**Battery-powered inspection underwater ROV**

**Who and why**
- Survey contractors, harbours and fish farms inspect hulls, piers and nets from small boats.
- They need a tethered camera vehicle that two people can launch by hand.

**Goals**
- Moves ahead, sideways and vertically, and turns on the spot.
- Charged battery: at least 130 N of thrust ahead and 90 N abeam.
- Camera looks at least 40° up and down.
- At least 4,000 lumens, with beams that can be aimed by hand.
- One hour's work at a mean draw of 120 W. Battery can be changed at the quayside.
- Carries 1 kg of extra equipment (weight in water).
- Floats up slowly if power is lost.

**Limits**
- Fits a case of 600 x 480 x 350 mm inside, without its tether.
- Under 15 kg in air.
- 100 m depth, IP68, salt water, 0 to 40 °C. Rinsed after each dive.

**Must work with**
- Tether: 7.6 mm thick, data pair only, no power. It may pull 300 N straight aft.
- Chargers for 14.8 V batteries.
- Scanning sonar: 36 mm body, 40 mm cap, 114 mm high, 12 V, 4 W. It looks out level, over the vehicle.
- Positioning beacon: 41 mm across, 41 mm high, M5 stud, 12 V, 1 W. It looks upward.

**Volume and cost**
- 150 a year.
- Factory cost €3,500 without sonar, beacon and tether, with tooling spread over five years.

**Our shop**
- Small marine-equipment maker: CNC machining, sheet metal, welding, assembly and a test tank. Regular suppliers cover mouldings, castings, extrusions, printed parts, circuit boards and coatings.

**Design reasoning**

**What the water asks**

At 100 m the sea presses with 1,025 × 9.81 × 100 = 1.0 MPa. The tether carries no power, so the energy is on board: 120 W for an hour. A four-cell 14.8 V, 10 Ah pack holds 148 Wh and leaves a fifth. The other loads are 300 N on the tether and a lift by hand.

**Thrusters: how many, and at what angle**

Two stern thrusters and one upright one would be cheapest, but cannot push sideways. I take four level thrusters in a diamond and two upright ones. Each should give 51 N ahead and 40 N astern at 16 V. In a run straight ahead or sideways two push ahead and two astern, 182 N in all. At 45° that makes 129 N both ways, just short of the 130 N wanted. At 35° from fore and aft it makes 182 × cos 35° = 149 N ahead and 182 × sin 35° = 104 N abeam. I take 35°.

A sealed motor needs a shaft seal that rubs and wears. I let the motor flood: potted stator, steel magnet ring, direct drive, plastic sleeves that the water lubricates. The 76 mm propeller needs 0.34 N m at 4,000 rpm, and the thrust face about 0.04. That is all of the motor's lasting 0.38 N m; the peak is 0.55. With nothing to spare, the pitch must come down if the windings overheat on test. The thrust face carries 51 N on a ring of 9.5 by 5 mm, or 1.0 MPa, at about 1.5 m/s. That is some fifteen times what dry acetal bears, and relies on the water film. Before release the face must become a wider washer of bearing-grade PEEK; its wear needs an endurance test.

**Two dry tubes, one above the other**

One long tube for everything is tempting. But 300 mm of electronics and a 162 mm pack, with dome, cap and fittings, come to about 559 mm. That leaves 41 mm of the case for the tether's eye and the stern cables, and the pack could not lie low. So the electronics go in an upper tube, 184 mm above the ground, and the pack in a lower one at 73 mm. With a float on top, she rights herself.

The upper tube is clear acrylic, 114 mm outside with a 7.5 mm wall, so the crew can see a drop of water before it reaches a board. Taken as an endless tube, it collapses at 2 × 2,800/(1 − 0.37²) × (7.5/106.5)³ = 2.3 MPa, over twice the load. The lower tube is aluminium, 89 mm outside, and passes the pack's heat to the sea. Every tube end has a piston with two 3.5 mm O-rings. A 2 mm nylon cord, half in the tube and half in the piston, locks it without screws. Pressure pushes the pistons home. From inside, the relief valve limits the push to 55 kPa, or 430 N on an upper piston.

The pack slides on to a fixed plug. To change it, the crew opens the valve, draws one cord and pulls the front cap; the electronics stay shut.

**A frame that weighs almost nothing under water**

Welded aluminium would be stiffer, but it sinks and needs a coating. Half-inch HDPE is slightly lighter than water and does not corrode. The cost aim settles the process: 300 side plates a year would not carry a mould of their size, while a router cuts them from sheet without tooling. The thruster parts are the opposite case. There are 900 sets a year of small, curved pieces, so duct, motor base, nose cone and propellers are moulded in polycarbonate, with half a degree to one degree of draft on most walls.

HDPE creeps, so threads in it would go slack. Each panel screw draws on a steel barrel nut 18 mm behind the panel's edge. A tightening torque of 1 N m gives 1/(0.2 × 0.005) = 1 kN, about 7 MPa under a 15 mm washer. Hollow dowels round the screws take the shear.

Each plate carries a handle on its outer face, cut from the same sheet. An opening under the plate's top edge would be only about 21 mm high, where a 20 mm finger in a 5 mm glove needs 30 mm, and it would lead the fingers to the upright thruster. So the plate is closed there, and the handle leaves 40 mm. If one person lifts all 12.9 kg by one handle, its 16 mm bar sees about 8 MPa; HDPE yields near 25. Its two screws draw on the same barrel nuts, without dowels. The lift pulls on each with 63 N × 48/6.35 = 0.48 kN, under the 1 kN of its tightening; what creep leaves of that has to be worked out. The handles stand out 56 mm, so they can catch in a net. That stays open: for work at nets they need a quick release.

**The tether's pull**

It must not reach the cable's seal. The tether runs round an acetal thimble on a 14 mm aluminium rod between the plates. The thimble's set screw stands in a spot in the rod, 12 mm from the middle. There the moment is 150 N × 152 mm = 22.8 N m, which gives about 100 MPa in the weakened section, and about double at the spot's edge. The alloy yields near 275. Against fatigue the spot must move a quarter turn, off the rod's stretched side.

**Seeing**

The camera tilts about the centre of an acrylic dome, so it looks through the same curve at every angle. A micro servo turns it ±45°. The 20 g head needs about 0.003 N m, and the servo gives 0.2. Four lamps stand out at the plates, away from the lens, so that they light less of the silt in front of it. They give 2 × 1,500 + 2 × 1,000 = 5,000 lumens. Each turns on a pivot screw, with a second screw in a curved slot, from 5° up to 50° down.

**Floating level**

The float is one moulding of rigid polyurethane at 240 kg/m³, which should crush near 4 MPa. Four steel blocks and a keel plate trim her. For a payload, the keel plate (about 0.75 kg in water) and one block (0.19 kg) come off; the last 60 g comes out of her 1.7 N of reserve buoyancy. In fresh water one block comes off.

**Current, heat and cables**

Six thrusters at 25 A and the rest come to 155 A. The 180 A plug, 150 A fuse and 10 mm² leads bear that as a peak, and software holds the lasting draw to 105 A. The speed controllers lie on an aluminium bridge that is screwed to the rear flange, an estimated 0.7 K/W from the sea. If four lose 10 W each, they run 28 K above the water.

Every cable into the upper housing passes through one rear cap with fourteen ports. Two brackets fix that cap to the frame, and the tube slides off forward. The cap's ports and cables stay where they are when the housing is opened, so they need no spare loops.

**Putting it together**

Thrusters and lamps are built on the bench, and each side plate gets its handle there. The battery housing goes on the bottom panel, then the starboard plate, cradles with decks, and the port plate. The rear cap is wired in the open, the tray is screwed to it, and the tube slides over. Tow rod, float and pack come last. Both housings get a vacuum test before the tank.

**Check against the brief**

The changes called for above and below are not yet in the model: it still has the level thrusters untipped.

- Motion ahead, sideways and vertically, and turning on the spot: met.
- Thrust, 149 N ahead and 104 N abeam: abeam met by calculation; ahead not met, as she can hold it only in bursts; to be measured. It falls as the pack empties. The level thrusters push an estimated 46 mm below the centre of drag, 3 mm of it due to the handles: 149 N × 46 mm = 6.9 N m. Righting gives at most 127 N × 37 mm = 4.7 N m. Under lasting full thrust ahead her bow lifts, so the pilot uses part gain; abeam, the upright pair can hold her level. Even 130 N ahead makes 130 N × 46 mm = 6.0 N m, still more than the righting. Before release the level thrusters must be tipped noses up, so that ahead the front pair presses the bow down and the rear pair lifts the stern: about 140 mm from the middle, 15° gives 182 N × 140 mm × sin 15° = 6.6 N m, and × cos 15° leaves 144 N ahead and 101 N abeam. The slanting feet, with their screws and cables, have to be worked out. The front pair's wash then rises against the decks and side plates, so the angle has to be tried in the tank. Abeam, the tip adds 182 N × 107 mm × sin 15° = 5.0 N m of roll to 4.6; the upright pair's 91 N × 112 mm = 10.2 N m covers that only in bursts, so the lasting thrust has to be worked out.
- Camera ±45°: met, though the float can show at the top of the picture at full upward tilt. Light, 5,000 lumens at the LEDs, aimed by hand: met if reflectors, windows and heat take under a fifth, which has to be measured.
- One hour at 120 W: met on 148 Wh in mild water; cold takes capacity, so to be confirmed in a dive at 0 °C.
- Battery change at the quayside: met.
- Payload 1 kg: met for weight, if it hangs where the keel plate did. There is only 8 mm between bottom panel and ground, so a deep payload needs longer skids.
- Floating up, level trim: to be tested in the tank.
- Size: 507 x 466 x 309 mm over lamps, handles, beacon and tether clamp: met.
- Mass: 12.9 kg estimated, to be weighed. Even 14 kg would pass.
- Launch by two people: each has a handle, with 40 mm of room for gloved fingers that need 20 + 2 × 5 = 30 mm, and the closed plate between them and the upright thruster: met by calculation. A hand that slips drops her, so the grip with wet gloves is to be tested.
- 100 m and IP68: to be tested. 0 to 40 °C: to be tested.
- Salt water: plastics, stainless steel and anodised aluminium, but no anode. Bare metal would leave the dome's ring and the upper tube's two flanges to the rinse alone, so they are anodised too; only the heat sink's dry seat is masked. Where the coat is scratched, or worn under a steel screw, she still depends on the rinse, until anodes are added in metal contact with the aluminium parts, which plastic and coating insulate from each other.
- Tether, 300 N aft: met by calculation for the rod in a single pull; the clamp's grip on the tether is to be tested.
- 14.8 V chargers: met in voltage; the charging lead for the pack's socket is still to be drawn.
- Sonar and beacon: carried and supplied. The beacon hides about 9° of the sonar's sweep, ahead to port; the sonar must stand higher, unless the buyer allows the gap.
- Cost: not costed; parts, labour and tooling have to be summed before release.

One more trade-off: to reach the electronics, the beacon, the float and two straps must come off. I accept that because the rear cap stays wired and in place.

design.py (build123d, millimetres) builds the pieces and their assembly, and ends with product, the parts list, where each made piece names the folder of its shop programs. Its other words: bodies: what moves as one, the first standing still; joins: how the copies of a body hold; joints: a tree, each at 0 in the pose drawn; holds_by: the pair that keeps a setting, or hand, or load; stops: copies that meet at the end of a range; cables: drawn only; order: each copy with the way it comes from, and how far; show: about six seconds of the product at work; yearly: how many are made in a year; spec: the ratings, loads, sizes and flows of such a product; drives: what moves each axis; tools: tool points with their payload; balances: it walks, flies, swims or balances; tolerances: datums, sizes and fits that matter, by piece. Part 1 of 4:

FILE: design.py
"""Six-thruster inspection ROV. x runs to port, y aft and z up; the skids stand on z = 0."""

import math
from collections import namedtuple

from build123d import *


# ---------------------------------------------------------------- general
CLEAR = {2: 2.4, 2.5: 2.9, 3: 3.4, 4: 4.5, 5: 5.5}  # clearance holes, ISO 273 medium
PITCH = {2: 0.4, 2.5: 0.45, 3: 0.5, 4: 0.7, 5: 0.8, 10: 1.5}
DRAFT = 1.0
LEAN = math.tan(math.radians(DRAFT))
PIN_TAPER = 1.3 * LEAN  # of a core pin's diameter, for each millimetre
BREAK = 0.5  # chamfer on turned edges
BEND = 3.15  # least bend radius of a cable, in diameters
SIDES = (1, -1)  # port, starboard

# ---------------------------------------------------------------- frame
SHEET = 12.7  # half-inch polyethylene
PLATE_OUT, PLATE_ROUND = 177, 3
PLATE_IN = PLATE_OUT - SHEET
DECK_TOP = 175
DECK_UNDER, DECK_MID = DECK_TOP - SHEET, DECK_TOP - SHEET / 2
DECK_INNER, DECK_NEAR, DECK_FAR, DECK_CORNER = 74, 58, 210, 3
FRONT_DECK_SCREWS, REAR_DECK_SCREWS = (94, 174), (92, 183)  # from the middle, fore and aft
FRONT_CABLE_WAY, CABLE_WAY_D = (150, 128), 20  # a potted penetrator or a lamp's plug passes
UNDER_CLIP, TOP_CLIP, STERN_CLIP = (81, 72), (157, 66), (157, 170)
BOTTOM_UNDER = 8
BOTTOM_TOP, BOTTOM_MID = BOTTOM_UNDER + SHEET, BOTTOM_UNDER + SHEET / 2
BOTTOM_END, BOTTOM_BAR, BOTTOM_SPINE, BOTTOM_BLEND, BOTTOM_SCREW_Y = 122, 42, 64, 30, 100
BOTTOM_SPARE_HOLES = [(sx * x, sy * y) for x, y in ((63, 74), (132, 101)) for sx in SIDES for sy in SIDES]
FRAME_INSERT_D, FRAME_INSERT_L = 6, 10  # M5 inserts, on which the piece that they hold bears
# Each frame screw draws on a barrel nut in the panel, with 1 N m and thread lock: 1 kN, which is 7 MPa under its washer and 10 MPa on the nut.
BARREL_D, BARREL_L, BARREL_BACK, EDGE_HOLE_DEPTH = 10, 12, 18, 24  # the nut lies so far behind the panel's edge
FRAME_WASHER = (15, 5.3, 0, 1.2)  # outside, bore, from, to
PILOT_D, PILOT_SUNK, PILOT_PROUD = 7, 8, 4  # a sleeve round each screw locates the panel and takes the shear, but none of the screw's pull
PILOT_SEAT, PILOT_HOLE = PILOT_D - 0.2, PILOT_D + 0.3  # in the panel's edge, in the side plate
FOOT_PITCH = 19  # thruster foot: four M3 in a diamond
LIFT_Z = 196  # foot of the upright thrusters
SPARE_FOOT_Y, SPARE_FOOT_Z = 122, 189
TOW_Y, TOW_Z, TOW_ROD_D, TOW_THREAD = 219, 153, 14, 14
HANDLE_YS, HANDLE_Z, HANDLE_GAP, HANDLE_BAR, HANDLE_FOOT = (-70, 70), 236, 40, 16, 26  # outside the plate, which keeps the fingers from the upright thruster

# The side plate's outlines: (y, z, corner radius, rise of the side that follows).
PLATE_OUTLINE = [(-143, 0, 15, 0), (140, 0, 15, 0), (236, 68, 12, 0), (238, 140, 0, 5), (212, 237, 10, 15), (-201, 239, 10, 4), (-223, 140, 0, 0), (-223, 68, 12, 0)]
PLATE_WINDOWS = {
    "main window": [(-122, 25, 15, 0), (126, 25, 15, 0), (177, 59, 6, 0), (138, 156, 6, 5), (-124, 156, 6, 0), (-164, 56, 6, 0)],
    "front leg slot": [(-197, 62, 5, 0), (-149, 155, 5, 0), (-190, 150, 6, 4)],
    "rear leg slot": [(215, 62, 5, 0), (213, 151, 8, 0), (161, 158, 5, 0)],
    "front slot": [(-181, 196, 6, 0), (-144, 199, 6, 0), (-120, 230, 6, 0), (-181, 221, 6, 0)],
    "rear slot": [(128, 214, 5, 0), (208, 211, 5, 0), (201, 226, 5, 0), (135, 232, 5, 0)],
}
SPARE_HOLES = {  # by screw size, for cable clips, a payload skid and accessories
    5: [(y, 9) for y in (-132, -50, 0, 50, 132)] + [(-101, 238), (101, 238), (-197, 154)],
    4: [(y, 243.5) for y in (-50, -10, 0, 10, 50)],
    3: [(-10, 203), (10, 203), (-66, 185), (66, 185)],
}

# ---------------------------------------------------------------- float
FLOAT_HALF, FLOAT_END, FLOAT_TOP = 122, 210, 268
FLOAT_HEIGHT = FLOAT_TOP - DECK_TOP
NOSE_Z, NOSE_Y, NOSE_RISE = 214, 165, 7  # where the sloping ends begin and end, and their bow
FLOAT_ROUND, TUNNEL_R, NOTCH_R = 10, 72, 54
FLOAT_DENSITY = 0.24  # g/cm3: crushes at about 4 MPa, four times the sea's pressure at 100 m
POST_X, POST_Y, WELL_D, WELL_DEPTH = 100, 98, 18, 7
POST_D, POST_THREAD = 12, 16
POST_L = FLOAT_HEIGHT - WELL_DEPTH
POSTS = [(sx * POST_X, sy * POST_Y) for sy in (-1, 1) for sx in SIDES]
RELIEF_W, RELIEF_YS, RELIEF_DEPTH = 28, (126, 170), 3  # over the thrusters' screw heads
BARB_RELIEF = (40, 16)  # over the barbs of the clips under the rear decks, open to the tunnel
POCKET_YS, POCKET_PLAY = (-197, -117), 2  # in the float, over the trim block: turned end for end, the float does not go down
VENT_Y, VENT_W = -126, 8  # a slot from each pocket to the tunnel lets its air out, so that the trim holds at depth

# ---------------------------------------------------------------- thruster: z runs to the nose, x to the foot
FOOT_X = 52
LEVEL_X, FRONT_Y, REAR_Y, LEVEL_Z, LIFT_X = 107, -140, 156, DECK_UNDER - FOOT_X, PLATE_IN - FOOT_X
VECTOR_ANGLE = 35  # of the level thrusters, from fore and aft: more thrust ahead than abeam
SWAY_SHARE, SURGE_SHARE = math.sin(math.radians(VECTOR_ANGLE)), math.cos(math.radians(VECTOR_ANGLE))
HUB_R, SHELL = 20, 2.3
DUCT_R, BARREL_R, THROAT_R, EXIT_R = 48.5, 43, 38.9, 40.7
DUCT_FRONT, CORE_TOP, SKIRT_END, THROAT_Z, DUCT_REAR = 29, 25, 4, -7.2, -17
BASE_REAR, BASE_FRONT, NOSE_TIP, TAIL_TIP = 19, 34, 74, -39
ARM_T, VANE_T = 3, 2
WALL_ROOT_R, WEB_ROOT_R, PAD_ROOT_R = 1.5, 1.25, 0.8  # the motor base's inside corners are rounded, so that a knock starts no crack
ARM_SCREW_Z, PAD_IN, PAD_OUT, PAD_W, PAD_TOP, PAD_PLAY = 23, 38.6, 45, 5.2, 27, 0.15
ARM_SINK_D, ARM_SINK_LIFT, ARM_PILOT, ARM_PILOT_DEPTH = 5.7, 0.5, 2, 8.7
FOOT_BOSS_D, FOOT_BAY, FOOT_INSERT_D, FOOT_INSERT_L, FOOT_INSERT_HOLE = 7.6, 15.75, 4, 6, 10
NOSE_SCREW_Y, NOSE_SEAT, NOSE_LAND, NOSE_WELL, NOSE_BOSS_D = 15, 39, 46, 6.2, 6.6
LEAD_X, LEAD_Z, LEAD_D, LEAD_HOLE, THRUSTER_CABLE = 10.8, 24, 7.6, 8.2, 6.3  # the stator's lead-out, the web's hole and the cable
CABLE_RISE_Z = LEAD_Z + BEND * THRUSTER_CABLE  # where the cable has turned square to the axis
NOSE_NOTCH_Z = 45  # the cable leaves the nose cone under an arch about this height
DRAIN_X, DRAIN_D = 12.3, 4  # through hub and propeller: the motor is rinsed, and no sea water stays in it
SHAFT_D, SHAFT_FRONT, SHAFT_COLLAR_D, SHAFT_COLLAR_L, END_PLAY = 5, 41, 10, 6, 0.15
SHAFT_HEAD_D, SHAFT_HEAD_T, HEAD_SEAT_D, NECK_D, NECK_W = 5.8, 0.8, 6, 4.4, 3.6
SLEEVE_D, SLEEVE_L, SLEEVE_FLANGE_D, SLEEVE_FLANGE_T = 7, 5, 9.5, 1
TUBE_REAR, TUBE_FRONT, WEB_REAR, WEB_FRONT = 3, 33, 24, 26.5  # the base's bearing tube and web
STATOR_D, STATOR_BORE, STATOR_REAR, STATOR_FRONT, STATOR_TEETH, MAGNETS = 28, 11, 5, 17, 9, 12
ROTOR_D, ROTOR_BORE, ROTOR_BACK, ROTOR_SEAT, ROTOR_FACE, ROTOR_FRONT = 35, 32.6, -4, -1.5, 1.2, 18
ROTOR_BOSS = TUBE_REAR - SLEEVE_FLANGE_T - END_PLAY
SHAFT_COLLAR_Z = TUBE_FRONT + SLEEVE_FLANGE_T + END_PLAY + SHAFT_COLLAR_L / 2
SHAFT_NECK = (SHAFT_COLLAR_Z - NECK_W / 2, SHAFT_COLLAR_Z + NECK_W / 2)
PROP_R, BLADE_Z, BLADES, BLADE_PHASE = 38, 8, 3, 30
PROP_PITCH = 80  # takes 0.34 N m at 4,000 rpm and gives about 51 N; the thrust face's rub adds 0.04
PROP_BACK, PROP_FRONT, PROP_SCREW_Y = -6.2, 18.2, 9
BLADE_ROWS = [(17, 18.5, 3.2), (22, 17.5, 2.9), (28, 15.5, 2.4), (34, 13, 2), (39, 10.5, 1.7)]  # radius, width seen along the axis, thickness
HANDS = (1, 1, -1, -1, 1, -1)  # front pair right, rear pair left: their torques cancel in surge and in sway, and the upright pair's in heave

# ---------------------------------------------------------------- pressure housings
Housing = namedtuple("Housing", "tube_d bore length rim_d flange_bore screw_circle seal_circle front axis_z cord_angle far_notch")
NOTCH_W, NOTCH_DEPTH = 14, 5  # in a tube's ends: the locking cord goes in there, and a flat blade starts the piston out
KEY_D, KEY_L, KEY_R, KEY_SEAT_D = 4, 10, 54, 3.98
UPPER = Housing(114, 100, 300, 118, 82, 107, 95, -145, 184, 240, KEY_D + 0.2)
LOWER = Housing(89, 79, 228, 89, 57, 74, 64, -134, 73, 120, NOTCH_W)
RAW_BORE_LESS, SEAT_L, LEAD_IN_ANGLE = 1, 26, 15
MOUTH_STEP, MOUTH_L, MOUTH_PLAY = 0.7, 5.5, 0.2  # the mouth is wider than the seat, so that the O-rings pass the cord's groove untouched
LOCK_CORD, LOCK_GROOVE, LOCK_DEPTH, CORD_BEND, CORD_TAIL = 2, (-2, -4.4), 1.1, 4, 8  # the cord lies half in the tube and half in the piston
LIP, PISTON_L, PISTON_PLAY = 7.5, 24, 0.16
CORD, GLAND_DEPTH, GLAND_W, GLAND_TOPS = 3.5, 2.9, 4.5, (-9.5, -15.8)  # the rings are stretched about 1.5% on the floor; 16% squeeze, 73% fill
FACE_CORD, FACE_GLAND_DEPTH, FACE_GLAND_W = 2, 1.5, 2.7
SEAL_RA = 0.8  # micrometres, where an O-ring lies
CAP_T, CAP_SPIGOT, CAP_SCREWS, CAP_THREAD = 7, 2, 6, 6.5
PLUG_LIP = 8
DOME_R, DOME_WALL, DOME_FLANGE, DOME_RING, DOME_SPIGOT = 49, 4.5, 5, 2, 1.5
DOME_Y = UPPER.front - LIP
PORT_D, PORT_SEAT_D, PORT_SEAT_DEPTH, PORT_CORD = 10, 14, 1.15, 1.5  # M10 x 1.5 cable ports
PORT_HOLE, PORT_SHANK, PORT_NUT = 10.2, 15, (14, 4)  # a nut inside draws each fitting up, so that no cable is turned; across its flats, and thick
PORT_HEAD_D, PENETRATOR_H, VALVE_H, HEXAGON_TOP = 16.5, 14, 26, 7  # the valve's knob stands clear of its neighbours
SWITCH_BODY_L, SWITCH_KNOB_H, SWITCH_RANGE = 8, 14, (-90, 0)  # off to on
POLES, BATTERY_LEAD = ("battery +", "battery -"), 6.3  # 10 mm2
OUTER_PORTS_R, INNER_PORTS_R, LOWER_PORTS_R = 31.5, 13, 18
PACK, PACK_ROUND, PULL_LOOP = (58, 162, 44), 4, (38, 22, 20)  # four lithium-polymer cells; their loop lies in the front cap's hollow
PACK_PAD_D, PACK_PAD_T, PACK_PAD_FITTED = 75, 5, 3.5
PACK_Y = LOWER.front + PISTON_L + PACK_PAD_FITTED + PACK[1] / 2
# From here on y is measured from the pack's middle, and z from the tube's axis.
CAGE_D, CAGE_PLAY, CAGE_WALL, CAGE_RING_T, CAGE_FRONT, CAGE_SCREW_Z = 77.2, 0.3, 1.6, 4, -75, 32.2
DOCK_Y, CAGE_REAR = PACK[1] / 2, LOWER.front + LOWER.length - PISTON_L - PACK_Y
PLUG, PLUG_Z, PLUG_SUNK, PLUG_SEAT, PLUG_REAR, PLUG_FLANGE_T, PLUG_SCREW_X, PLUG_EAR_D = (26, 15), -12, 8, DOCK_Y + 10, DOCK_Y + 16, 2.5, 16.5, 7.6
TERMINAL_X, STUD_L, STUD_WASHER, SPRING_WASHER, STUD_ROOM = 8, 11, (10, 5.3, 0, 1), (11, 5.3, 0, 1.2), 14  # M5, 4 N m; the room takes a socket spanner
M5_HEXAGON, BOLT_HEAD_T, NUT_T = 8, 3.5, 4.7
LUG_PALM_D, LUG_T, LUG_BARREL_D, LUG_H = 11, 1.6, 7, 15  # right-angle lugs for 10 mm2
BED_TOP, BARRIER_T, BARRIER_TOP, BARRIER_Z, LINING_T, LINING_TOP = PLUG_REAR + 4, 2, PLUG_REAR + 13, 4, 1.5, PLUG_REAR + 18  # of the cage, inside the flange
FUSE, FUSE_PITCH, FUSE_BLADE = (12, 8, 16), 30, (1, 41)  # MIDI: its body, its holes, and its blade's thickness and length
TERMINAL_Z = -FUSE_PITCH / 2

# ---------------------------------------------------------------- cradles, clamps and ballast
BAND_W, LINER_T, LINER_SQUEEZE, LINER_ARC = 16, 2, 0.4, 160  # the liners are soft, so that the strap's feet seat without yielding
CRADLE_R = UPPER.tube_d / 2 + LINER_T - LINER_SQUEEZE
CRADLE_OUT, CRADLE_HORN, WING_END, WING_T, WING_SCREW_X = 64.5, 70.5, 108, 6, 82
STRAP_T, STRAP_BEND, STRAP_SCREW_X, STRAP_END, STRAP_THREAD = 1.5, 1.5, 66.5, CRADLE_HORN, 10
# Two brackets hold the upper cap, and so the tray and every cable's end, to the rear decks: it is the tube that slides, forward
BRACKET_T, BRACKET_BEND, BRACKET_NECK, BRACKET_END = 4, 5, (51, 70), 102
BRACKET_CAP_X, BRACKET_CAP_ZS, BRACKET_DECK_XS, BRACKET_Y, BRACKET_FOOT_W = 54, (-6, 8), (82, 95), 188, 14
CLAMP_YS, CLAMP_W, CLAMP_GAP = (-54, 54), 16, 1
CLAMP_HALF, CLAMP_SCREW_X, CLAMP_EAR, CLAMP_TOP, CLAMP_THREAD = 60, 54, 12, 51.5, 14.5
SADDLE_HALF, SADDLE_SCREW_X, SADDLE_THREAD = 40, 32, 15
BALLAST, BALLAST_X, BALLAST_SCREW_Y, BALLAST_THREAD = (25, 44, 25), 50, 11, 9
KEEL, KEEL_Y, KEEL_T, KEEL_SCREWS, KEEL_CLEAR = (128, 148), -26, 6, (15, 62), 11  # under the spine, on screws of its own; a payload takes its place
BALLAST_SEATS = [(sx * BALLAST_X, y) for sx in SIDES for y in (-23, 23)]
# Three of these seats are filled, and a fourth block on the port front deck trims her against the sonar and the stern's fittings.
# So ballasted she lies level and floats by about 1.7 N in the sea; for fresh water a block comes off the spine
BALLAST_PLACES, TRIM_X, TRIM_Y = BALLAST_SEATS[:3], 97, -173
THIMBLE_R, THIMBLE_W, THIMBLE_HUB_D, THIMBLE_HUB_L, TETHER_D = 24, 14, 30, 10, 7.6
THIMBLE_RIM_R, THIMBLE_BREAK = 32, 0.8  # the cheeks keep the clamped eye in its groove when the tether pulls abeam
THIMBLE_SCREW_L, TOW_SPOT_DEPTH = 10, 1.6  # the set screw stands in a spot in the rod, so that the thimble cannot slide
EYE_CLAMP_Y, EYE_CLAMP_L = 263, 18
CLIP_BARB, CLIP_LOOP, CLIP_WALL, CLIP_W, CLIP_SEAT = 0.5, (-3.7, 13.2, 14.5), 1.2, 6, (9.5, 10.8)  # the seat is where a thruster's cable lies
SPLITTER_L, LAMP_CABLE = 30, 4
LAMP_PLUG, LAMP_SOCKET, SOCKET_PITCH, SOCKET_Z = (8, 20), (6, 8), 8.6, 9  # diameter and length of a plug's grip and of its nose

# ---------------------------------------------------------------- lamps: z runs forward from the body's mouth
Lamp = namedtuple("Lamp", "d length bezel_d opening screw_r window_d seal_d led_d led_seat driver_bore driver_l")
UPPER_LAMP = Lamp(35, 41.5, 35, 21, 15.3, 26, 23.5, 20, 10, 14, 14)
LOWER_LAMP = Lamp(32, 47, 29, 15, 12.5, 21, 18, 14, 8, 11, 16)
LAMP_SEAM = (-41, -39.5, 0.5)  # round the lower lamp, near its rear end: from, to, deep
SEAM_BREAK = 0.3  # chamfer on both edges of the seam, where the hand aims the lamp
LAMP_BARREL, LAMP_HEAD, LAMP_GRIP = 28, 4, 29  # the upper lamp's barrel lies in a collar
LAMP_FLAT, LAMP_REACH, LAMP_FOOT_THREAD = 15, 41.5, 5.2  # the lower lamp lies on a flat, its mouth so far ahead of the pivot
BEZEL_T, BEZEL_THREAD, WINDOW_T = 4.5, 4.2, 3
WINDOW_SUNK, BEZEL_GAP = 1, 0.4  # the bezel clamps the window home in its recess, however thick the sheet
LED_T, LAMP_FLOOR, LAMP_SHANK = 1.6, 8, 10
# A wave spring holds each LED's board on thermal paste on its bare seat with 30 N; seat, board and reflector together stray by 0.5, or 8 N, at most
LED_SPRING_FREE, LED_SPRING_FITTED, LED_SPRING_RATE, LED_SPRING_W, REFLECTOR_GAP = 5, 3, 15, 1.2, 0.7
LED_WIRE_X, LED_WIRE_HOLE, REFLECTOR_RIM, REFLECTOR_RELIEF = 4.3, 1.6, 1, 1.6  # the wires come up through the board to its pads, under the reflector
LAMP_PIVOTS = {"upper": (-174, 228), "lower": (-177, 67)}
LAMP_DIP, LAMP_RANGE, LOCK_R, WASHER_T = 10, (-15, 40), 20, 0.5
Collar = namedtuple("Collar", "bore width ring_r standoff heel ear screw_y")
LAMP_COLLAR = Collar(LAMP_BARREL, 14, 17.5, 19.5, -13, 21.5, 17)
SONAR_COLLAR = Collar(36, 28, 21.5, 23.5, -43, 25.5, 21)
SLIT, SLIT_BACK, TONGUE_W, TONGUE_END = 3, 6, 10, 4.5
COLLAR_CBORE_D, COLLAR_CBORE, PINCH_THREAD, SONAR_FOOT_THREAD = 6, 3.2, 13, 6

# ---------------------------------------------------------------- acoustic heads
BEACON_D, BEACON_BODY_H, BEACON_CAP_H = 40, 19, 22
HEAD_SEAM_R = 0.7  # of the seams round the heads
SONAR_Y, SONAR_FOOT_Z, SONAR_BODY_H, SONAR_CAP_D, SONAR_CAP_H = 150, 172, 94, 40, 20

# ---------------------------------------------------------------- electronics, heights from the upper tube's axis
TRAY_T, TRAY_HALF, TONGUE_HALF = 2, 46.5, 32
PISTON_END = UPPER.front + UPPER.length - PISTON_L  # of the rear flange
SINK_L, SINK_T, SINK_RS, SINK_FOOT, SINK_ROUND = 40, 8, (40, 48.8), -24, 6.5
SINK_FRONT, SINK_TOP = PISTON_END - SINK_L, TRAY_T / 2 + SINK_T
SINK_SCREW_R, SINK_SCREW_ANGLES, SINK_THREAD = 44.3, (4, -21), 5.8
TONGUE_SCREWS, TONGUE_THREAD = [(sx * 24, y) for sx in SIDES for y in (SINK_FRONT + 6, PISTON_END - 8)], 4.8
BULKHEAD_Y, BULKHEAD_T, BULKHEAD_D = UPPER.front + PISTON_L + 1.5, 3, 98.2  # clear of the piston when depth and cold shorten the tube
TRAY_FRONT = BULKHEAD_Y + BULKHEAD_T + 0.3
TRAY_SCREWS = [(sx * 41, -110) for sx in SIDES]
TRAY_WINDOW_Y, TRAY_WINDOW = -13, (64, 16)
STANDOFF_D, STANDOFF_L, PCB_T, SPACER_L = 4.2, 8, 1.6, 11
BOARD_Z = STANDOFF_L - TRAY_T / 2
COMPUTER_Y, COMPUTER_HOLES = -78, [(x, y) for x in (-24.5, 24.5) for y in (-29, 29)]  # Raspberry Pi pattern, 58 x 49
SUPPLY_Y = -21  # the computer's USB-C socket
AUTOPILOT_Z = BOARD_Z + PCB_T + SPACER_L
MODEM_Y, MODEM_HOLES = -68, [(x, y) for x in (-18, 18) for y in (-25, 25)]
POWER_Y, POWER_SIZE, POWER_HOLES = 36, (88, 76), [(x, y) for x in (-39.5, 39.5) for y in (-33.5, 4.5)]
POWER_CORNER, TERMINAL_Y, TERMINAL_PITCH = 3, 29.8, 6.35
CHANNEL_XS = [(k - 2.5) * 2 * TERMINAL_PITCH for k in range(6)]  # the terminal blocks are dovetailed into one strip, whose top corners clear the tube
LEAD_PLUG_D, LEAD_SLEEVE_D, LEAD_SLEEVE_L, LEAD_WAY_D = 8, 10, 16, 14
ESC, ESC_Y, ESC_PITCH = (14, 28, 6), 102, 14.5
PHASE_PLUG, PHASE_PLUG_SUNK, PHASE_PITCH = (12.4, 12, 4.4), 5, 4
ESC_XS = [(k - 2.5) * ESC_PITCH for k in range(6)]
POWER_PLUGS = {  # places on the power board
    "battery +": (20, -12.5), "battery -": (-20, -12.5), "lamps": (34, -23), "beacon": (-20, -21.5), "sonar": (-30.4, -12.5),
    "5 V": (11.5, -32.5), "link": (-7, -32.5), "modem": (27, -32.5), "front leak": (-23, -32.5), "rear leak": (-31, -32.5),
}
SUPPLY_PAIR = Vector(2.5, 0, 0)  # from the middle of the four-pole 5 V plug (JST XH) to each of its two pairs
SERVO_X, SERVO_TAB_X, SERVO_SCREW_YS = (17.5, 39.5), 23, (-8.3, 19.3)  # from the dome's centre
HORN_X, HORN_T, HORN_SCREW_Z, CHEEK_T = 14.3, 3, 5, 2.5
CARRIER_D, CARRIER_BACK, CARRIER_T = 44, 13, 2
CAMERA, LENS_D, CAMERA_SCREW = (19, 10, 19), 12, 7.2
TILT_RANGE = (-45, 45)


# ================================================================ helpers
ON_FLOOR = (Align.CENTER, Align.CENTER, Align.MIN)
HANGING = (Align.CENTER, Align.CENTER, Align.MAX)
CENTRE = [(0, 0)]


def polar(radius, angle):
    return radius * math.cos(math.radians(angle)), radius * math.sin(math.radians(angle))


def circle_of(radius, count, start=0):
    return [polar(radius, start + 360 * k / count) for k in range(count)]


def diamond(x, y, turn=0):
    """The four screws of a thruster's foot."""
    return [(x + u, y + v) for u, v in circle_of(FOOT_PITCH / 2, 4, turn)]


def at(origin, axis=(0, 0, 1), x_dir=None):
    """The place whose z axis points along axis."""
    return Location(Plane(origin=origin, z_dir=axis, x_dir=x_dir))


def rounded(corners, plane=Plane.XY):
    """A face through (x, y, corner radius, rise of the next side), counter-clockwise."""
    with BuildSketch(plane) as sketch:
        with BuildLine():
            for a, b in zip(corners, corners[1:] + corners[:1]):
                SagittaArc(a[:2], b[:2], -a[3]) if a[3] else Line(a[:2], b[:2])
        make_face()
        for x, y, radius, _ in corners:
            if radius:
                fillet(sketch.vertices().sort_by_distance((x, y, 0))[0], radius)
    return sketch.sketch


def section(points, plane=Plane.XZ):
    """A face through points; in the default plane they are radius and height."""
    with BuildSketch(plane) as sketch:
        with BuildLine():
            Polyline(*points, close=True)
        make_face()
    return sketch.sketch


def rod(diameter, z0, z1, points=CENTRE, mode=Mode.ADD):
    """Upright cylinders from z0 to z1, in the part that is being built."""
    with Locations(*[(x, y, (z0 + z1) / 2) for x, y in points]):
        Cylinder(diameter / 2, abs(z1 - z0), mode=mode)


def bore(diameter, z0, z1, points=CENTRE):
    rod(diameter, z0, z1, points, Mode.SUBTRACT)


def drafted(diameter, z0, z1, points=CENTRE, mode=Mode.ADD):
    """Pins of that diameter at z0, which narrow toward z1."""
    with Locations(*[at((x, y, z0), (0, 0, z1 - z0)) for x, y in points]):
        Cone(diameter / 2, (diameter - abs(z1 - z0) * PIN_TAPER) / 2, abs(z1 - z0), align=ON_FLOOR, mode=mode)


def block(x0, x1, y0, y1, z0, z1, mode=Mode.ADD):
    with Locations(((x0 + x1) / 2, (y0 + y1) / 2, (z0 + z1) / 2)):
        Box(abs(x1 - x0), abs(y1 - y0), abs(z1 - z0), mode=mode)


def holes(places, diameter, depth):
    """Holes that enter at each place, against its z axis."""
    with Locations(*places):
        Cylinder(diameter / 2, depth, align=HANGING, mode=Mode.SUBTRACT)


def drill_depth(size, thread):
    """How deep the tap drill's full diameter goes under a blind thread."""
    return thread + 2.5 * PITCH[size]


def tapped(places, size, thread):
    """Blind threads over their tap drill's hole."""
    holes(places, size, thread)
    holes(places, size - PITCH[size], drill_depth(size, thread))


# ================================================================ frame
def lock_slot(pivot):
    """Centre line of the curved slot whose ends stop a lamp's lock screw."""
    play = math.degrees((CLEAR[3] - 3) / 2 / LOCK_R)
    return dict(center=pivot, radius=LOCK_R, start_angle=180 + LAMP_DIP + LAMP_RANGE[0] + play, arc_size=LAMP_RANGE[1] - LAMP_RANGE[0] - 2 * play)


PILOT_PLACES = [(-y, DECK_MID) for y in FRONT_DECK_SCREWS] + [(y, DECK_MID) for y in REAR_DECK_SCREWS] + [(-BOTTOM_SCREW_Y, BOTTOM_MID), (BOTTOM_SCREW_Y, BOTTOM_MID)]
PLATE_HOLES = {  # by diameter
    PILOT_HOLE: PILOT_PLACES,
    CLEAR[5]: [(TOW_Y, TOW_Z)] + [(y, HANDLE_Z) for y in HANDLE_YS] + SPARE_HOLES[5],
    CLEAR[4]: SPARE_HOLES[4],
    CLEAR[3]: diamond(0, LIFT_Z) + diamond(-SPARE_FOOT_Y, SPARE_FOOT_Z) + diamond(SPARE_FOOT_Y, SPARE_FOOT_Z) + list(LAMP_PIVOTS.values()) + SPARE_HOLES[3],
}


def make_side_plate():
    """Lies flat: its x is the vehicle's y, its y the vehicle's z. One piece serves both sides."""
    with BuildPart() as plate:
        extrude(rounded(PLATE_OUTLINE), SHEET)
        for window in PLATE_WINDOWS.values():
            extrude(rounded(window), SHEET, mode=Mode.SUBTRACT)
        fillet([edge for face in plate.faces().filter_by(Plane.XY) for edge in face.edges()], PLATE_ROUND)
        for diameter, points in PLATE_HOLES.items():
            bore(diameter, 0, SHEET, points)
        with BuildSketch():
            for pivot in LAMP_PIVOTS.values():
                with BuildLine(mode=Mode.PRIVATE) as path:
                    CenterArc(**lock_slot(pivot))
                SlotArc(path.edge(), CLEAR[3])
        extrude(amount=SHEET, mode=Mode.SUBTRACT)
    return plate.part


DECK_OUTLINE = [(DECK_INNER, DECK_NEAR, 8, 0), (PLATE_IN, DECK_NEAR, 0, 0), (PLATE_IN, DECK_FAR, 0, 0), (DECK_INNER, DECK_FAR, DECK_CORNER, 0)]
Deck = namedtuple("Deck", "thruster_y screw_ys cable_way clips trim_screws bracket_screws")
FRONT_DECK = Deck(-FRONT_Y, FRONT_DECK_SCREWS, FRONT_CABLE_WAY, [TOP_CLIP], [(TRIM_X, s * BALLAST_SCREW_Y - TRIM_Y) for s in SIDES], [])
REAR_DECK = Deck(REAR_Y, REAR_DECK_SCREWS, (LEVEL_X + CABLE_RISE_Z * SWAY_SHARE, REAR_Y - CABLE_RISE_Z * SURGE_SHARE), [UNDER_CLIP, TOP_CLIP, STERN_CLIP], [],
                 [(x, BRACKET_Y) for x in BRACKET_DECK_XS])
BARREL_X = PLATE_IN - BARREL_BACK


def deck_holes(deck):
    sizes = {CLEAR[3]: diamond(LEVEL_X, deck.thruster_y, VECTOR_ANGLE), CLEAR[4]: deck.clips, CLEAR[5]: [(POST_X, POST_Y), *deck.trim_screws],
             FRAME_INSERT_D: [(WING_SCREW_X, POST_Y), *deck.bracket_screws], CABLE_WAY_D: [deck.cable_way]}
    return {diameter: points for diameter, points in sizes.items() if points}


def deck_edge_holes(deck):
    return [at((PLATE_IN, y, 0), (1, 0, 0)) for y in deck.screw_ys]


def barrel_seats(seats):
    """On the panel's upper face, behind the holes in its edge."""
    return [at((seat * Pos(0, 0, -BARREL_BACK)).position + Vector(0, 0, SHEET / 2)) for seat in seats]


def edge_holes(seats):
    """The barrel nuts' holes and the screws' way to them; each sleeve stops on the cone that its drill leaves."""
    holes(barrel_seats(seats), BARREL_D, SHEET)
    holes(seats, CLEAR[5], EDGE_HOLE_DEPTH)
    holes(seats, PILOT_SEAT, PILOT_SUNK)
    with Locations(*[seat * Pos(0, 0, -PILOT_SUNK) for seat in seats]):
        Cone(0, PILOT_SEAT / 2, 0.3 * PILOT_SEAT, align=HANGING, mode=Mode.SUBTRACT)


def deck_panel(deck):
    """About its middle plane, so that it serves the other side turned over."""
    with BuildPart() as panel:
        extrude(rounded(DECK_OUTLINE), SHEET / 2, both=True)
        for diameter, points in deck_holes(deck).items():
            bore(diameter, -SHEET / 2, SHEET / 2, points)
        edge_holes(deck_edge_holes(deck))
    return panel.part


def make_front_deck():
    return deck_panel(FRONT_DECK)


def make_rear_deck():
    return deck_panel(REAR_DECK)


SADDLE_HOLES = [(sx * SADDLE_SCREW_X, y) for y in CLAMP_YS for sx in SIDES]
BALLAST_HOLES = [(x, y + s * BALLAST_SCREW_Y) for x, y in BALLAST_SEATS for s in SIDES]
KEEL_HOLES = [(sx * KEEL_SCREWS[0], KEEL_Y + sy * KEEL_SCREWS[1]) for sx in SIDES for sy in SIDES]
BOTTOM_HOLES = {CLEAR[5]: SADDLE_HOLES + BALLAST_HOLES + BOTTOM_SPARE_HOLES, FRAME_INSERT_D: KEEL_HOLES}
BOTTOM_EDGE_HOLES = [at((sx * PLATE_IN, y, SHEET / 2), (sx, 0, 0)) for sx in SIDES for y in (-BOTTOM_SCREW_Y, BOTTOM_SCREW_Y)]


def bottom_outline():
    """Two cross bars and a spine."""
    with BuildSketch() as sketch:
        Rectangle(2 * PLATE_IN, 2 * BOTTOM_END)
        with Locations((PLATE_IN, 0), (-PLATE_IN, 0)):
            RectangleRounded(2 * (PLATE_IN - BOTTOM_SPINE), 2 * (BOTTOM_END - BOTTOM_BAR), BOTTOM_BLEND, mode=Mode.SUBTRACT)
    return sketch.sketch


def make_bottom_panel():
    with BuildPart() as panel:
        extrude(bottom_outline(), SHEET)
        for diameter, points in BOTTOM_HOLES.items():
            bore(diameter, 0, SHEET, points)
        edge_holes(BOTTOM_EDGE_HOLES)
    return panel.part


HANDLE_EDGE_HOLES = [at((y, 0, SHEET / 2), (0, -1, 0)) for y in HANDLE_YS]


def make_handle():
    """Lies flat: its x is the vehicle's y, and its y points outward from the side plate."""
    half, inner, reach = HANDLE_YS[1] + HANDLE_FOOT / 2, HANDLE_YS[1] - HANDLE_FOOT / 2, HANDLE_GAP + HANDLE_BAR
    with BuildPart() as handle:
        extrude(rounded([(-half, 0, 0, 0), (half, 0, 0, 0), (half, reach, 20, 0), (-half, reach, 20, 0)]), SHEET)
        extrude(rounded([(-inner, -1, 0, 0), (inner, -1, 0, 0), (inner, HANDLE_GAP, 8, 0), (-inner, HANDLE_GAP, 8, 0)]), SHEET, mode=Mode.SUBTRACT)
        fillet([edge for face in handle.faces().filter_by(Plane.XY) for edge in face.edges() if edge.center().Y > 0.1], PLATE_ROUND)
        holes(barrel_seats(HANDLE_EDGE_HOLES), BARREL_D, SHEET)
        holes(HANDLE_EDGE_HOLES, CLEAR[5], EDGE_HOLE_DEPTH)
    return handle.part


BARREL_THREAD = at((BARREL_D / 2, 0, 0), (1, 0, 0))


def make_barrel_nut():
    """Bought: a driver in its slot turns the thread to face the screw."""
    with BuildPart() as nut:
        rod(BARREL_D, -BARREL_L / 2, BARREL_L / 2)
        chamfer(nut.edges().filter_by(GeomType.CIRCLE), BREAK)
        holes([BARREL_THREAD], 5, BARREL_D)
        block(-BARREL_D, BARREL_D, -0.6, 0.6, BARREL_L / 2 - 1.5, BARREL_L / 2, Mode.SUBTRACT)
    return nut.part


def make_pilot_sleeve():
    """Bought; z = 0 is the panel's edge."""
    with BuildPart() as sleeve:
        rod(PILOT_D, -PILOT_SUNK, PILOT_PROUD)
        chamfer(sleeve.edges().filter_by(GeomType.CIRCLE), BREAK)
        bore(5.3, -PILOT_SUNK, PILOT_PROUD)
    return sleeve.part


WING_TOP, HORN_TOP = DECK_UNDER - UPPER.axis_z, DECK_TOP - UPPER.axis_z
STRAP_HOLES = [at((sx * STRAP_SCREW_X, HORN_TOP, BAND_W / 2), (0, 1, 0)) for sx in SIDES]
WING_HOLES = [at((sx * x, WING_TOP, BAND_W / 2), (0, 1, 0)) for sx in SIDES for x in (WING_SCREW_X, POST_X)]


def cradle_outline():
    """About the tube's axis; y is up."""
    with BuildSketch() as sketch:
        Circle(CRADLE_OUT)
        with Locations((0, WING_TOP)):
            Rectangle(2 * CRADLE_HORN, 2 * WING_T)
            Rectangle(2 * CRADLE_HORN, CRADLE_OUT, align=(Align.CENTER, Align.MIN))
            Rectangle(2 * WING_END, WING_T, align=(Align.CENTER, Align.MAX))
        with Locations((0, HORN_TOP)):
            Rectangle(2 * WING_END, 2 * CRADLE_OUT, align=(Align.CENTER, Align.MIN), mode=Mode.SUBTRACT)
        Circle(CRADLE_R, mode=Mode.SUBTRACT)
        for sx in SIDES:
            fillet(sketch.vertices().sort_by_distance((sx * CRADLE_HORN, WING_TOP, 0))[0], 3.5)
            fillet(sketch.vertices().sort_by_distance((sx * CRADLE_R, WING_TOP - WING_T, 0))[0], 8)
    return sketch.sketch


def make_cradle():
    """Carries the upper tube and ties the port and starboard decks."""
    with BuildPart() as cradle:
        extrude(cradle_outline(), BAND_W)
        tapped(STRAP_HOLES, 4, STRAP_THREAD)
        holes(WING_HOLES, CLEAR[5], WING_T)
    return cradle.part


def make_strap():
    """About the tube's axis; y is up."""
    outer, foot = CRADLE_R + STRAP_T, HORN_TOP + STRAP_T
    with BuildPart() as strap:
        with BuildSketch() as profile:
            with BuildLine():
                CenterArc((0, 0), CRADLE_R, 0, 180)
                CenterArc((0, 0), outer, 0, 180)
                for s in SIDES:
                    Polyline((s * CRADLE_R, 0), (s * CRADLE_R, HORN_TOP), (s * STRAP_END, HORN_TOP), (s * STRAP_END, foot), (s * outer, foot), (s * outer, 0))
            make_face()
            for s in SIDES:
                fillet(profile.vertices().sort_by_distance((s * outer, foot, 0))[0], STRAP_BEND)
                fillet(profile.vertices().sort_by_distance((s * CRADLE_R, HORN_TOP, 0))[0], STRAP_BEND + STRAP_T)
        extrude(amount=BAND_W)
        holes([place * Pos(0, 0, STRAP_T) for place in STRAP_HOLES], CLEAR[4], STRAP_T)
    return strap.part


def make_liner():
    """Bought: a self-adhesive strip, which stays in its cradle or strap while the tube slides."""
    with BuildPart() as liner:
        revolve(section([(CRADLE_R - LINER_T, 0), (CRADLE_R, 0), (CRADLE_R, BAND_W), (CRADLE_R - LINER_T, BAND_W)]), Axis.Z, LINER_ARC)
    return liner.part


# The cap's brackets are drawn about the tube's axis, from the cap's outer face.
CAP_Y = UPPER.front + UPPER.length + LIP + CAP_T
BRACKET_KNEE = (BRACKET_T + BRACKET_BEND, WING_TOP + BRACKET_BEND)  # y and z of the bend's centre


def bracket_web(side):
    """Corners (x, z, radius) of the leg that lies on the cap, inside the float's tunnel."""
    (inner, outer), knee, top = BRACKET_NECK, BRACKET_KNEE[1], BRACKET_CAP_ZS[1] + 7
    corners = [(inner, knee, 0), (outer, knee, 0), (outer, knee + 5, 3), (BRACKET_CAP_X + 7, top, 3), (BRACKET_CAP_X - 7, top, 3), (BRACKET_CAP_X - 7, knee + 5, 3)]
    return [(side * x, z, r, 0) for x, z, r in corners][::side]


def bracket_foot(side):
    """Corners (x, y, radius) of the leg that lies under the deck."""
    (inner, outer), knee = BRACKET_NECK, BRACKET_KNEE[0]
    near, far = (BRACKET_Y - CAP_Y + s * BRACKET_FOOT_W / 2 for s in (-1, 1))
    corners = [(inner, knee, 0), (outer, knee, 0), (outer, near, 2), (BRACKET_END, near, 3), (BRACKET_END, far, 3), (inner, far, 3)]
    return [(side * x, y, r, 0) for x, y, r in corners][::side]


def bracket_cap_screws(side):
    return [(side * BRACKET_CAP_X, z) for z in BRACKET_CAP_ZS]


def bracket_deck_screws(side):
    return [(side * x, BRACKET_Y - CAP_Y) for x in BRACKET_DECK_XS]


def make_port_cap_bracket():
    (inner, outer), (knee_y, knee_z), under = BRACKET_NECK, BRACKET_KNEE, WING_TOP - BRACKET_T
    with BuildPart() as bracket:
        with BuildSketch(Plane.YZ.offset(inner)):
            with Locations((knee_y, knee_z)):
                Circle(BRACKET_BEND + BRACKET_T)
                Circle(BRACKET_BEND, mode=Mode.SUBTRACT)
                Rectangle(knee_y, knee_y, align=Align.MAX, mode=Mode.INTERSECT)
        extrude(amount=outer - inner)
        extrude(rounded(bracket_web(1), Plane.XZ), BRACKET_T, (0, 1, 0))
        extrude(rounded(bracket_foot(1), Plane.XY.offset(under)), BRACKET_T, (0, 0, 1))
        holes(facing_aft(BRACKET_T, bracket_cap_screws(1)), CLEAR[4], BRACKET_T)
        bore(CLEAR[5], under, WING_TOP, bracket_deck_screws(1))
    return bracket.part


def make_starboard_cap_bracket():
    with BuildPart() as bracket:
        add(make_port_cap_bracket())
        mirror(about=Plane.YZ, mode=Mode.REPLACE)
    return bracket.part


SADDLE_FLOOR = BOTTOM_TOP - LOWER.axis_z
SADDLE_TOP_HOLES = [at((sx * CLAMP_SCREW_X, -CLAMP_GAP / 2, CLAMP_W / 2), (0, 1, 0)) for sx in SIDES]
SADDLE_FLOOR_HOLES = [at((sx * SADDLE_SCREW_X, SADDLE_FLOOR, CLAMP_W / 2), (0, -1, 0)) for sx in SIDES]
CLAMP_HOLES = [at((sx * CLAMP_SCREW_X, CLAMP_EAR, CLAMP_W / 2), (0, 1, 0)) for sx in SIDES]


def clamp_outline(right_half):
    """One half of the angular clamp, about the battery tube's axis; y is up."""
    with BuildSketch() as sketch:
        add(rounded([(x, y, r, 0) for x, y, r in right_half] + [(-x, y, r, 0) for x, y, r in reversed(right_half)]))
        Circle(LOWER.tube_d / 2, mode=Mode.SUBTRACT)
    return sketch.sketch


def saddle_outline():
    return clamp_outline([(SADDLE_HALF, SADDLE_FLOOR, 2), (CLAMP_HALF, SADDLE_FLOOR + CLAMP_HALF - SADDLE_HALF, 3), (CLAMP_HALF, -CLAMP_GAP / 2, 1)])


def battery_clamp_outline():
    step = CLAMP_SCREW_X - 7
    return clamp_outline([(CLAMP_HALF, CLAMP_GAP / 2, 1), (CLAMP_HALF, CLAMP_EAR, 1), (step, CLAMP_EAR, 3.5), (step, 26, 3), (22, CLAMP_TOP, 3)])


def make_battery_saddle():
    with BuildPart() as saddle:
        extrude(saddle_outline(), CLAMP_W)
        tapped(SADDLE_TOP_HOLES, 4, CLAMP_THREAD)
        tapped(SADDLE_FLOOR_HOLES, 5, SADDLE_THREAD)
    return saddle.part


def make_battery_clamp():
    with BuildPart() as clamp:
        extrude(battery_clamp_outline(), CLAMP_W)
        holes(CLAMP_HOLES, CLEAR[4], CLAMP_EAR)
    return clamp.part


BALLAST_THREADS = [at((0, s * BALLAST_SCREW_Y, 0), (0, 0, -1)) for s in SIDES]


def make_ballast():
    with BuildPart() as ballast:
        Box(*BALLAST, align=ON_FLOOR)
        tapped(BALLAST_THREADS, 5, BALLAST_THREAD)
    return ballast.part


KEEL_SEATS, KEEL_SINK_D = [at((x, y, 0), (0, 0, -1)) for x, y in KEEL_HOLES], 11.4


def keel_blank():
    """It clears the heads of the saddles' and the blocks' screws, which stay tight when it comes off."""
    with BuildPart() as keel:
        with BuildSketch():
            with Locations((0, KEEL_Y)):
                RectangleRounded(*KEEL, 10)
        extrude(amount=KEEL_T)
        bore(KEEL_CLEAR, 0, KEEL_T, SADDLE_HOLES + BALLAST_HOLES)
    return keel.part

def make_keel_weight():
    with BuildPart() as keel:
        add(keel_blank())
        with Locations(*KEEL_SEATS):
            CounterSinkHole(CLEAR[5] / 2, KEEL_SINK_D / 2, KEEL_T, counter_sink_angle=90)
    return keel.part


def spacer_bar(diameter, length, thread):
    """A round bar, tapped M5 at both ends."""
    with BuildPart() as bar:
        rod(diameter, 0, length)
        chamfer(bar.edges().filter_by(GeomType.CIRCLE), BREAK)
        tapped([at((0, 0, 0), (0, 0, -1)), at((0, 0, length))], 5, thread)
    return bar.part


def make_float_post():
    return spacer_bar(POST_D, POST_L, POST_THREAD)


THIMBLE_SCREW = at((THIMBLE_HUB_D / 2, 0, (THIMBLE_W + THIMBLE_HUB_L) / 2), (1, 0, 0))
THIMBLE_GROOVE_R, THIMBLE_BORE = TETHER_D / 2 + 0.2, TOW_ROD_D + 0.2
TOW_SPOT = at((TOW_ROD_D / 2, 0, PLATE_IN + THIMBLE_SCREW.position.Z), (1, 0, 0))


def tow_bar():
    return spacer_bar(TOW_ROD_D, 2 * PLATE_IN, TOW_THREAD)


def make_tow_rod():
    with BuildPart() as bar:
        add(tow_bar())
        holes([TOW_SPOT], CLEAR[4], TOW_SPOT_DEPTH)
        with Locations(TOW_SPOT * Pos(0, 0, -TOW_SPOT_DEPTH)):
            Cone(0, CLEAR[4] / 2, 0.3 * CLEAR[4], align=HANGING, mode=Mode.SUBTRACT)
    return bar.part


def make_thimble():
    """The tether's eye lies in its groove, so that the pull goes to the frame and not to the penetrator."""
    with BuildPart() as thimble:
        for s in SIDES:
            rod(2 * THIMBLE_RIM_R, s * THIMBLE_GROOVE_R, s * THIMBLE_W / 2)
        chamfer(thimble.edges().filter_by(GeomType.CIRCLE), THIMBLE_BREAK)
        rod(2 * THIMBLE_R, -THIMBLE_W / 2, THIMBLE_W / 2)
        rod(THIMBLE_HUB_D, 0, THIMBLE_W / 2 + THIMBLE_HUB_L)
        Torus(THIMBLE_R, THIMBLE_GROOVE_R, mode=Mode.SUBTRACT)
        bore(THIMBLE_BORE, -THIMBLE_W, THIMBLE_W + THIMBLE_HUB_L)
        holes([THIMBLE_SCREW], 4, THIMBLE_HUB_D / 2)
    return thimble.part


def make_eye_clamp():
    """Bought: two bolts draw its halves shut on both legs of the tether's eye."""
    with BuildPart() as clamp:
        Box(14, 34, EYE_CLAMP_L, align=ON_FLOOR)
        fillet(clamp.edges().filter_by(Axis.Z), 3)
        with Locations(*[(0, s * 11.5, EYE_CLAMP_L / 2) for s in SIDES]):
            Cylinder(3.5, 20, rotation=(0, 90, 0))
        with BuildSketch():
            SlotCenterToCenter(TETHER_D, TETHER_D, rotation=90)
        extrude(amount=EYE_CLAMP_L, mode=Mode.SUBTRACT)
    return clamp.part


def clip_loop(grow):
    """The opening of a clip's loop, grown all round."""
    near, far, top = CLIP_LOOP
    return rounded([(x, z, 1.5 + grow, 0) for x, z in ((near - grow, CLIP_WALL - grow), (far + grow, CLIP_WALL - grow), (far + grow, top + grow), (near - grow, top + grow))], Plane.XZ)


def make_cable_clip():
    """Bought: a loop that opens, on a split peg whose barb snaps behind the sheet."""
    # The loop's catch is left out
    peg, behind = CLEAR[4] / 2 - 0.05, -SHEET - 0.1
    with BuildPart() as clip:
        revolve(section([(0, 0), (peg, 0), (peg, behind), (peg + CLIP_BARB, behind), (peg - 0.5, behind - 1.8), (0, behind - 1.8)]), Axis.Z)
        block(-0.7, 0.7, -CLIP_W, CLIP_W, behind - 2, -2, Mode.SUBTRACT)
        extrude(clip_loop(CLIP_WALL), CLIP_W / 2, both=True)
        extrude(clip_loop(0), CLIP_W / 2, both=True, mode=Mode.SUBTRACT)
    return clip.part


SPLITTER_MIDDLE = (CLIP_LOOP[0] + CLIP_LOOP[1]) / 2
LAMP_SOCKETS = [at((SPLITTER_MIDDLE + level * SOCKET_PITCH / 2, side * SPLITTER_L / 2, SOCKET_Z), (0, side, 0)) for level in (1, -1) for side in SIDES]  # upper lamps first


def make_lamp_splitter():
    """Bought with its cable: the lamp line is spliced to four sockets in a moulded block, which a clip holds."""
    with BuildPart() as splitter:
        extrude(clip_loop(0.02), SPLITTER_L / 2, both=True)
        holes(LAMP_SOCKETS, *LAMP_SOCKET)
    return splitter.part


def make_lamp_plug():
    """Bought, moulded on its lamp's cable. Its key and its lock are left out"""
    with BuildPart() as plug:
        rod(LAMP_PLUG[0], 0, LAMP_PLUG[1])
        chamfer(plug.edges().sort_by(Axis.Z)[-1], 1.5)
        rod(LAMP_SOCKET[0] + 0.04, 0.5 - LAMP_SOCKET[1], 0)
        chamfer(plug.edges().sort_by(Axis.Z)[0], BREAK)
    return plug.part


# ================================================================ float
def make_float_cover():
    """Solid, rigid closed-cell polyurethane under a hard yellow coat; its underside is z = 0."""
    shoulder = NOSE_Z - DECK_TOP
    end = FLOAT_END - shoulder * LEAN
    side = [(-FLOAT_END, 0, 0, 0), (FLOAT_END, 0, 0, 0), (end, shoulder, 0, NOSE_RISE), (NOSE_Y, FLOAT_HEIGHT, 0, 0), (-NOSE_Y, FLOAT_HEIGHT, 0, NOSE_RISE), (-end, shoulder, 0, 0)]
    crease = lambda edge: abs((edge % 0.5).X) > 0.99 and abs(edge.center().Y) >= NOSE_Y - 1
    smooth = lambda edge: abs(abs(edge.center().X) - LIFT_X) < 0.1 and abs((edge % 0.5).Z) > 0.9
    arch = lambda edge: abs(math.hypot((edge @ 0.5).X, (edge @ 0.5).Z) - TUNNEL_R) < 0.01 and abs((edge @ 0.5).Y) > NOSE_Y
    with BuildPart() as cover:
        extrude(rounded(side, Plane.YZ), FLOAT_HALF + 1, both=True)
        with BuildSketch():  # the plan, notched for the upright thrusters
            Rectangle(2 * FLOAT_HALF, 2 * FLOAT_END + 20)
            with Locations(*[(sx * (LIFT_X + NOTCH_R), 0) for sx in SIDES]):
                SlotCenterToCenter(2 * NOTCH_R, 2 * NOTCH_R, mode=Mode.SUBTRACT)
        extrude(amount=FLOAT_HEIGHT + 1, taper=DRAFT, mode=Mode.INTERSECT)
        fillet([edge for edge in cover.edges() if edge.center().Z > 1 and not crease(edge) and not smooth(edge)], FLOAT_ROUND)
        with Locations(Rot(90, 0, 0)):  # tunnel over the upper tube
            Cylinder(TUNNEL_R, 2 * FLOAT_END + 2, rotation=(0, 0, -90), mode=Mode.SUBTRACT)
        fillet([edge for edge in cover.edges() if arch(edge)], FLOAT_ROUND)
        drafted(POST_D + 0.4 + POST_L * PIN_TAPER, 0, POST_L, POSTS, Mode.SUBTRACT)
        drafted(WELL_D, FLOAT_HEIGHT, POST_L, POSTS, Mode.SUBTRACT)
        with BuildSketch():
            with Locations(*[(sx * (LEVEL_X + RELIEF_W / 2), sy * sum(RELIEF_YS) / 2) for sx in SIDES for sy in SIDES]):
                RectangleRounded(2 * RELIEF_W, RELIEF_YS[1] - RELIEF_YS[0], 5)
            with Locations(*[(sx * TUNNEL_R, UNDER_CLIP[1]) for sx in SIDES]):
                RectangleRounded(*BARB_RELIEF, 5)
        extrude(amount=RELIEF_DEPTH, taper=3 * DRAFT, mode=Mode.SUBTRACT)
        with BuildSketch():
            with Locations(*[(sx * TRIM_X, sum(POCKET_YS) / 2) for sx in SIDES]):
                RectangleRounded(BALLAST[0] + 2 * POCKET_PLAY, POCKET_YS[1] - POCKET_YS[0], 4)
        extrude(amount=BALLAST[2] + POCKET_PLAY, taper=DRAFT, mode=Mode.SUBTRACT)
        with BuildSketch():
            with Locations((0, VENT_Y)):
                Rectangle(2 * TRIM_X, VENT_W)
        extrude(amount=BALLAST[2] + POCKET_PLAY, taper=DRAFT, mode=Mode.SUBTRACT)
    return cover.part


# ================================================================ thruster
ARM_SCREW_SEATS = [Rot(0, 0, angle) * at((DUCT_R - ARM_SINK_LIFT, 0, ARM_SCREW_Z), (1, 0, 0)) for angle in (0, 90, 180, 270)]
FOOT_SEATS = [at((FOOT_X, y, z), (1, 0, 0)) for y, z in diamond(0, 0)]
NOSE_SCREWS = [(0, s * NOSE_SCREW_Y) for s in SIDES]
PROP_SCREWS = [(0, s * PROP_SCREW_Y) for s in SIDES]
DRAINS = [(s * DRAIN_X, 0) for s in SIDES]
RECESS_UNDER = BASE_REAR - 2.5


def ogive(radius, z0, z1):
    """Half section of a streamlined cone, from its rim at z0 to its blunt tip at z1."""
    length = z1 - z0
    with BuildSketch(Plane.XZ) as sketch:
        with BuildLine():
            Bezier((radius, z0), (radius - abs(length) * 0.65 * LEAN, z0 + 0.65 * length), (0.4 * radius, z1), (0, z1))
            Polyline((0, z1), (0, z0), (radius, z0))
        make_face()
    return sketch.sketch


def duct_section():
    """Bell mouth, throat and diffuser inside; a skirt and a slimmer barrel outside."""
    throat, mouth = (THROAT_R, THROAT_Z), (THROAT_R + (14 - THROAT_Z) * LEAN, 14)
    lip, crown = (DUCT_R - 2.5, DUCT_FRONT), (DUCT_R - 7 * LEAN, BASE_REAR + 7)
    with BuildSketch(Plane.XZ) as sketch:
        with BuildLine():
            Line(throat, mouth)
            Bezier(mouth, (mouth[0] + 9 * LEAN, 23), (lip[0] - 4, DUCT_FRONT), lip)
            Bezier(lip, (crown[0] - 3 * LEAN, DUCT_FRONT), crown)
            Polyline(crown, (DUCT_R, BASE_REAR), (DUCT_R - (BASE_REAR - SKIRT_END) * LEAN, SKIRT_END), (barrel_r(SKIRT_END), SKIRT_END), (barrel_r(DUCT_REAR), DUCT_REAR), (EXIT_R, DUCT_REAR))
            Bezier((EXIT_R, DUCT_REAR), (THROAT_R + 0.2, THROAT_Z - 5), throat)
        make_face()
    return sketch.sketch


def barrel_r(z):
    return BARREL_R - (BASE_REAR - z) * LEAN * 0.6


def bay_plan(reach):
    """The opening in the skirt in which the foot stands; it widens outward."""
    return section([(x, s * (FOOT_BAY + (x - BARREL_R) * LEAN)) for x, s in ((30, -1), (reach, -1), (reach, 1), (30, 1))], Plane.XY)


def duct_coring():
    """What keeps the duct's walls even: a groove behind the lip, and the foot's bay."""
    with BuildPart() as bay:
        revolve(section([(BARREL_R + 2, 0), (BARREL_R + 2, CORE_TOP + 0.2), (FOOT_X + 5, CORE_TOP + 0.5), (FOOT_X + 5, 0)]), Axis.Z)
        extrude(bay_plan(FOOT_X + 8), DUCT_FRONT, both=True, mode=Mode.INTERSECT)
    with BuildPart() as coring:
        revolve(section([(barrel_r(SKIRT_END), SKIRT_END), (BARREL_R, BASE_REAR), (BARREL_R + 1.3, CORE_TOP), (DUCT_R - 2.5, CORE_TOP), (DUCT_R - 2.2, SKIRT_END)]), Axis.Z)
        add(bay.part)
        with BuildSketch(Plane.XY.offset(RECESS_UNDER)):  # walls round the arms' recesses stay
            with PolarLocations(PAD_OUT + 4, 4):
                Trapezoid(PAD_W + 4.6, 20, 90 + DRAFT, rotation=90)
        extrude(amount=DUCT_FRONT - RECESS_UNDER, taper=-DRAFT, mode=Mode.SUBTRACT)
    return coring.part


def duct_moulding():
    """Nozzle, foot, four outlet vanes and tail cone in one moulding."""
    with BuildPart() as foot:
        with BuildSketch(Plane.YZ.offset(FOOT_X)):
            with Locations(*diamond(0, 0)):
                Circle(FOOT_BOSS_D / 2)
            Rectangle(FOOT_PITCH, 2)
            Rectangle(2, FOOT_PITCH)
        extrude(amount=-13, taper=-DRAFT)
        bore(2 * BARREL_R - 3, DUCT_REAR, DUCT_FRONT)
    with BuildPart() as duct:
        revolve(duct_section(), Axis.Z)
        add(duct_coring(), mode=Mode.SUBTRACT)
        add(foot.part)
        revolve(ogive(HUB_R, THROAT_Z, TAIL_TIP), Axis.Z)
        with BuildSketch(Plane.XY.offset(THROAT_Z)):
            with PolarLocations((HUB_R + BARREL_R) / 2 - 1.5, 4, 45):
                Rectangle(BARREL_R - HUB_R, VANE_T)
        extrude(amount=DUCT_REAR + 0.8 - THROAT_Z, taper=2 * DRAFT)
        revolve(ogive(HUB_R - SHELL, THROAT_Z, TAIL_TIP + SHELL), Axis.Z, mode=Mode.SUBTRACT)
        with BuildSketch(Plane.XY.offset(BASE_REAR)):  # recesses for the base's arms
            with PolarLocations((PAD_IN + PAD_OUT) / 2, 4):
                Rectangle(PAD_OUT - PAD_IN + 2 * PAD_PLAY, PAD_W + 2 * PAD_PLAY)
        extrude(amount=DUCT_FRONT - BASE_REAR + 1, taper=-DRAFT / 2, mode=Mode.SUBTRACT)
        with Locations(*[seat * Rot(180, 0, 0) for seat in FOOT_SEATS]):  # tapered holes for the heat-set inserts
            Cone((FOOT_INSERT_D + 0.04) / 2, (FOOT_INSERT_D + 0.04 - FOOT_INSERT_HOLE * PIN_TAPER) / 2, FOOT_INSERT_HOLE, align=ON_FLOOR, mode=Mode.SUBTRACT)
    return duct.part


def make_duct():
    with BuildPart() as duct:
        add(duct_moulding())
        with Locations(*[seat * Pos(0, 0, ARM_SINK_LIFT) for seat in ARM_SCREW_SEATS]):
            CounterSinkHole(CLEAR[2.5] / 2, ARM_SINK_D / 2, 4, counter_sink_angle=90)
    return duct.part
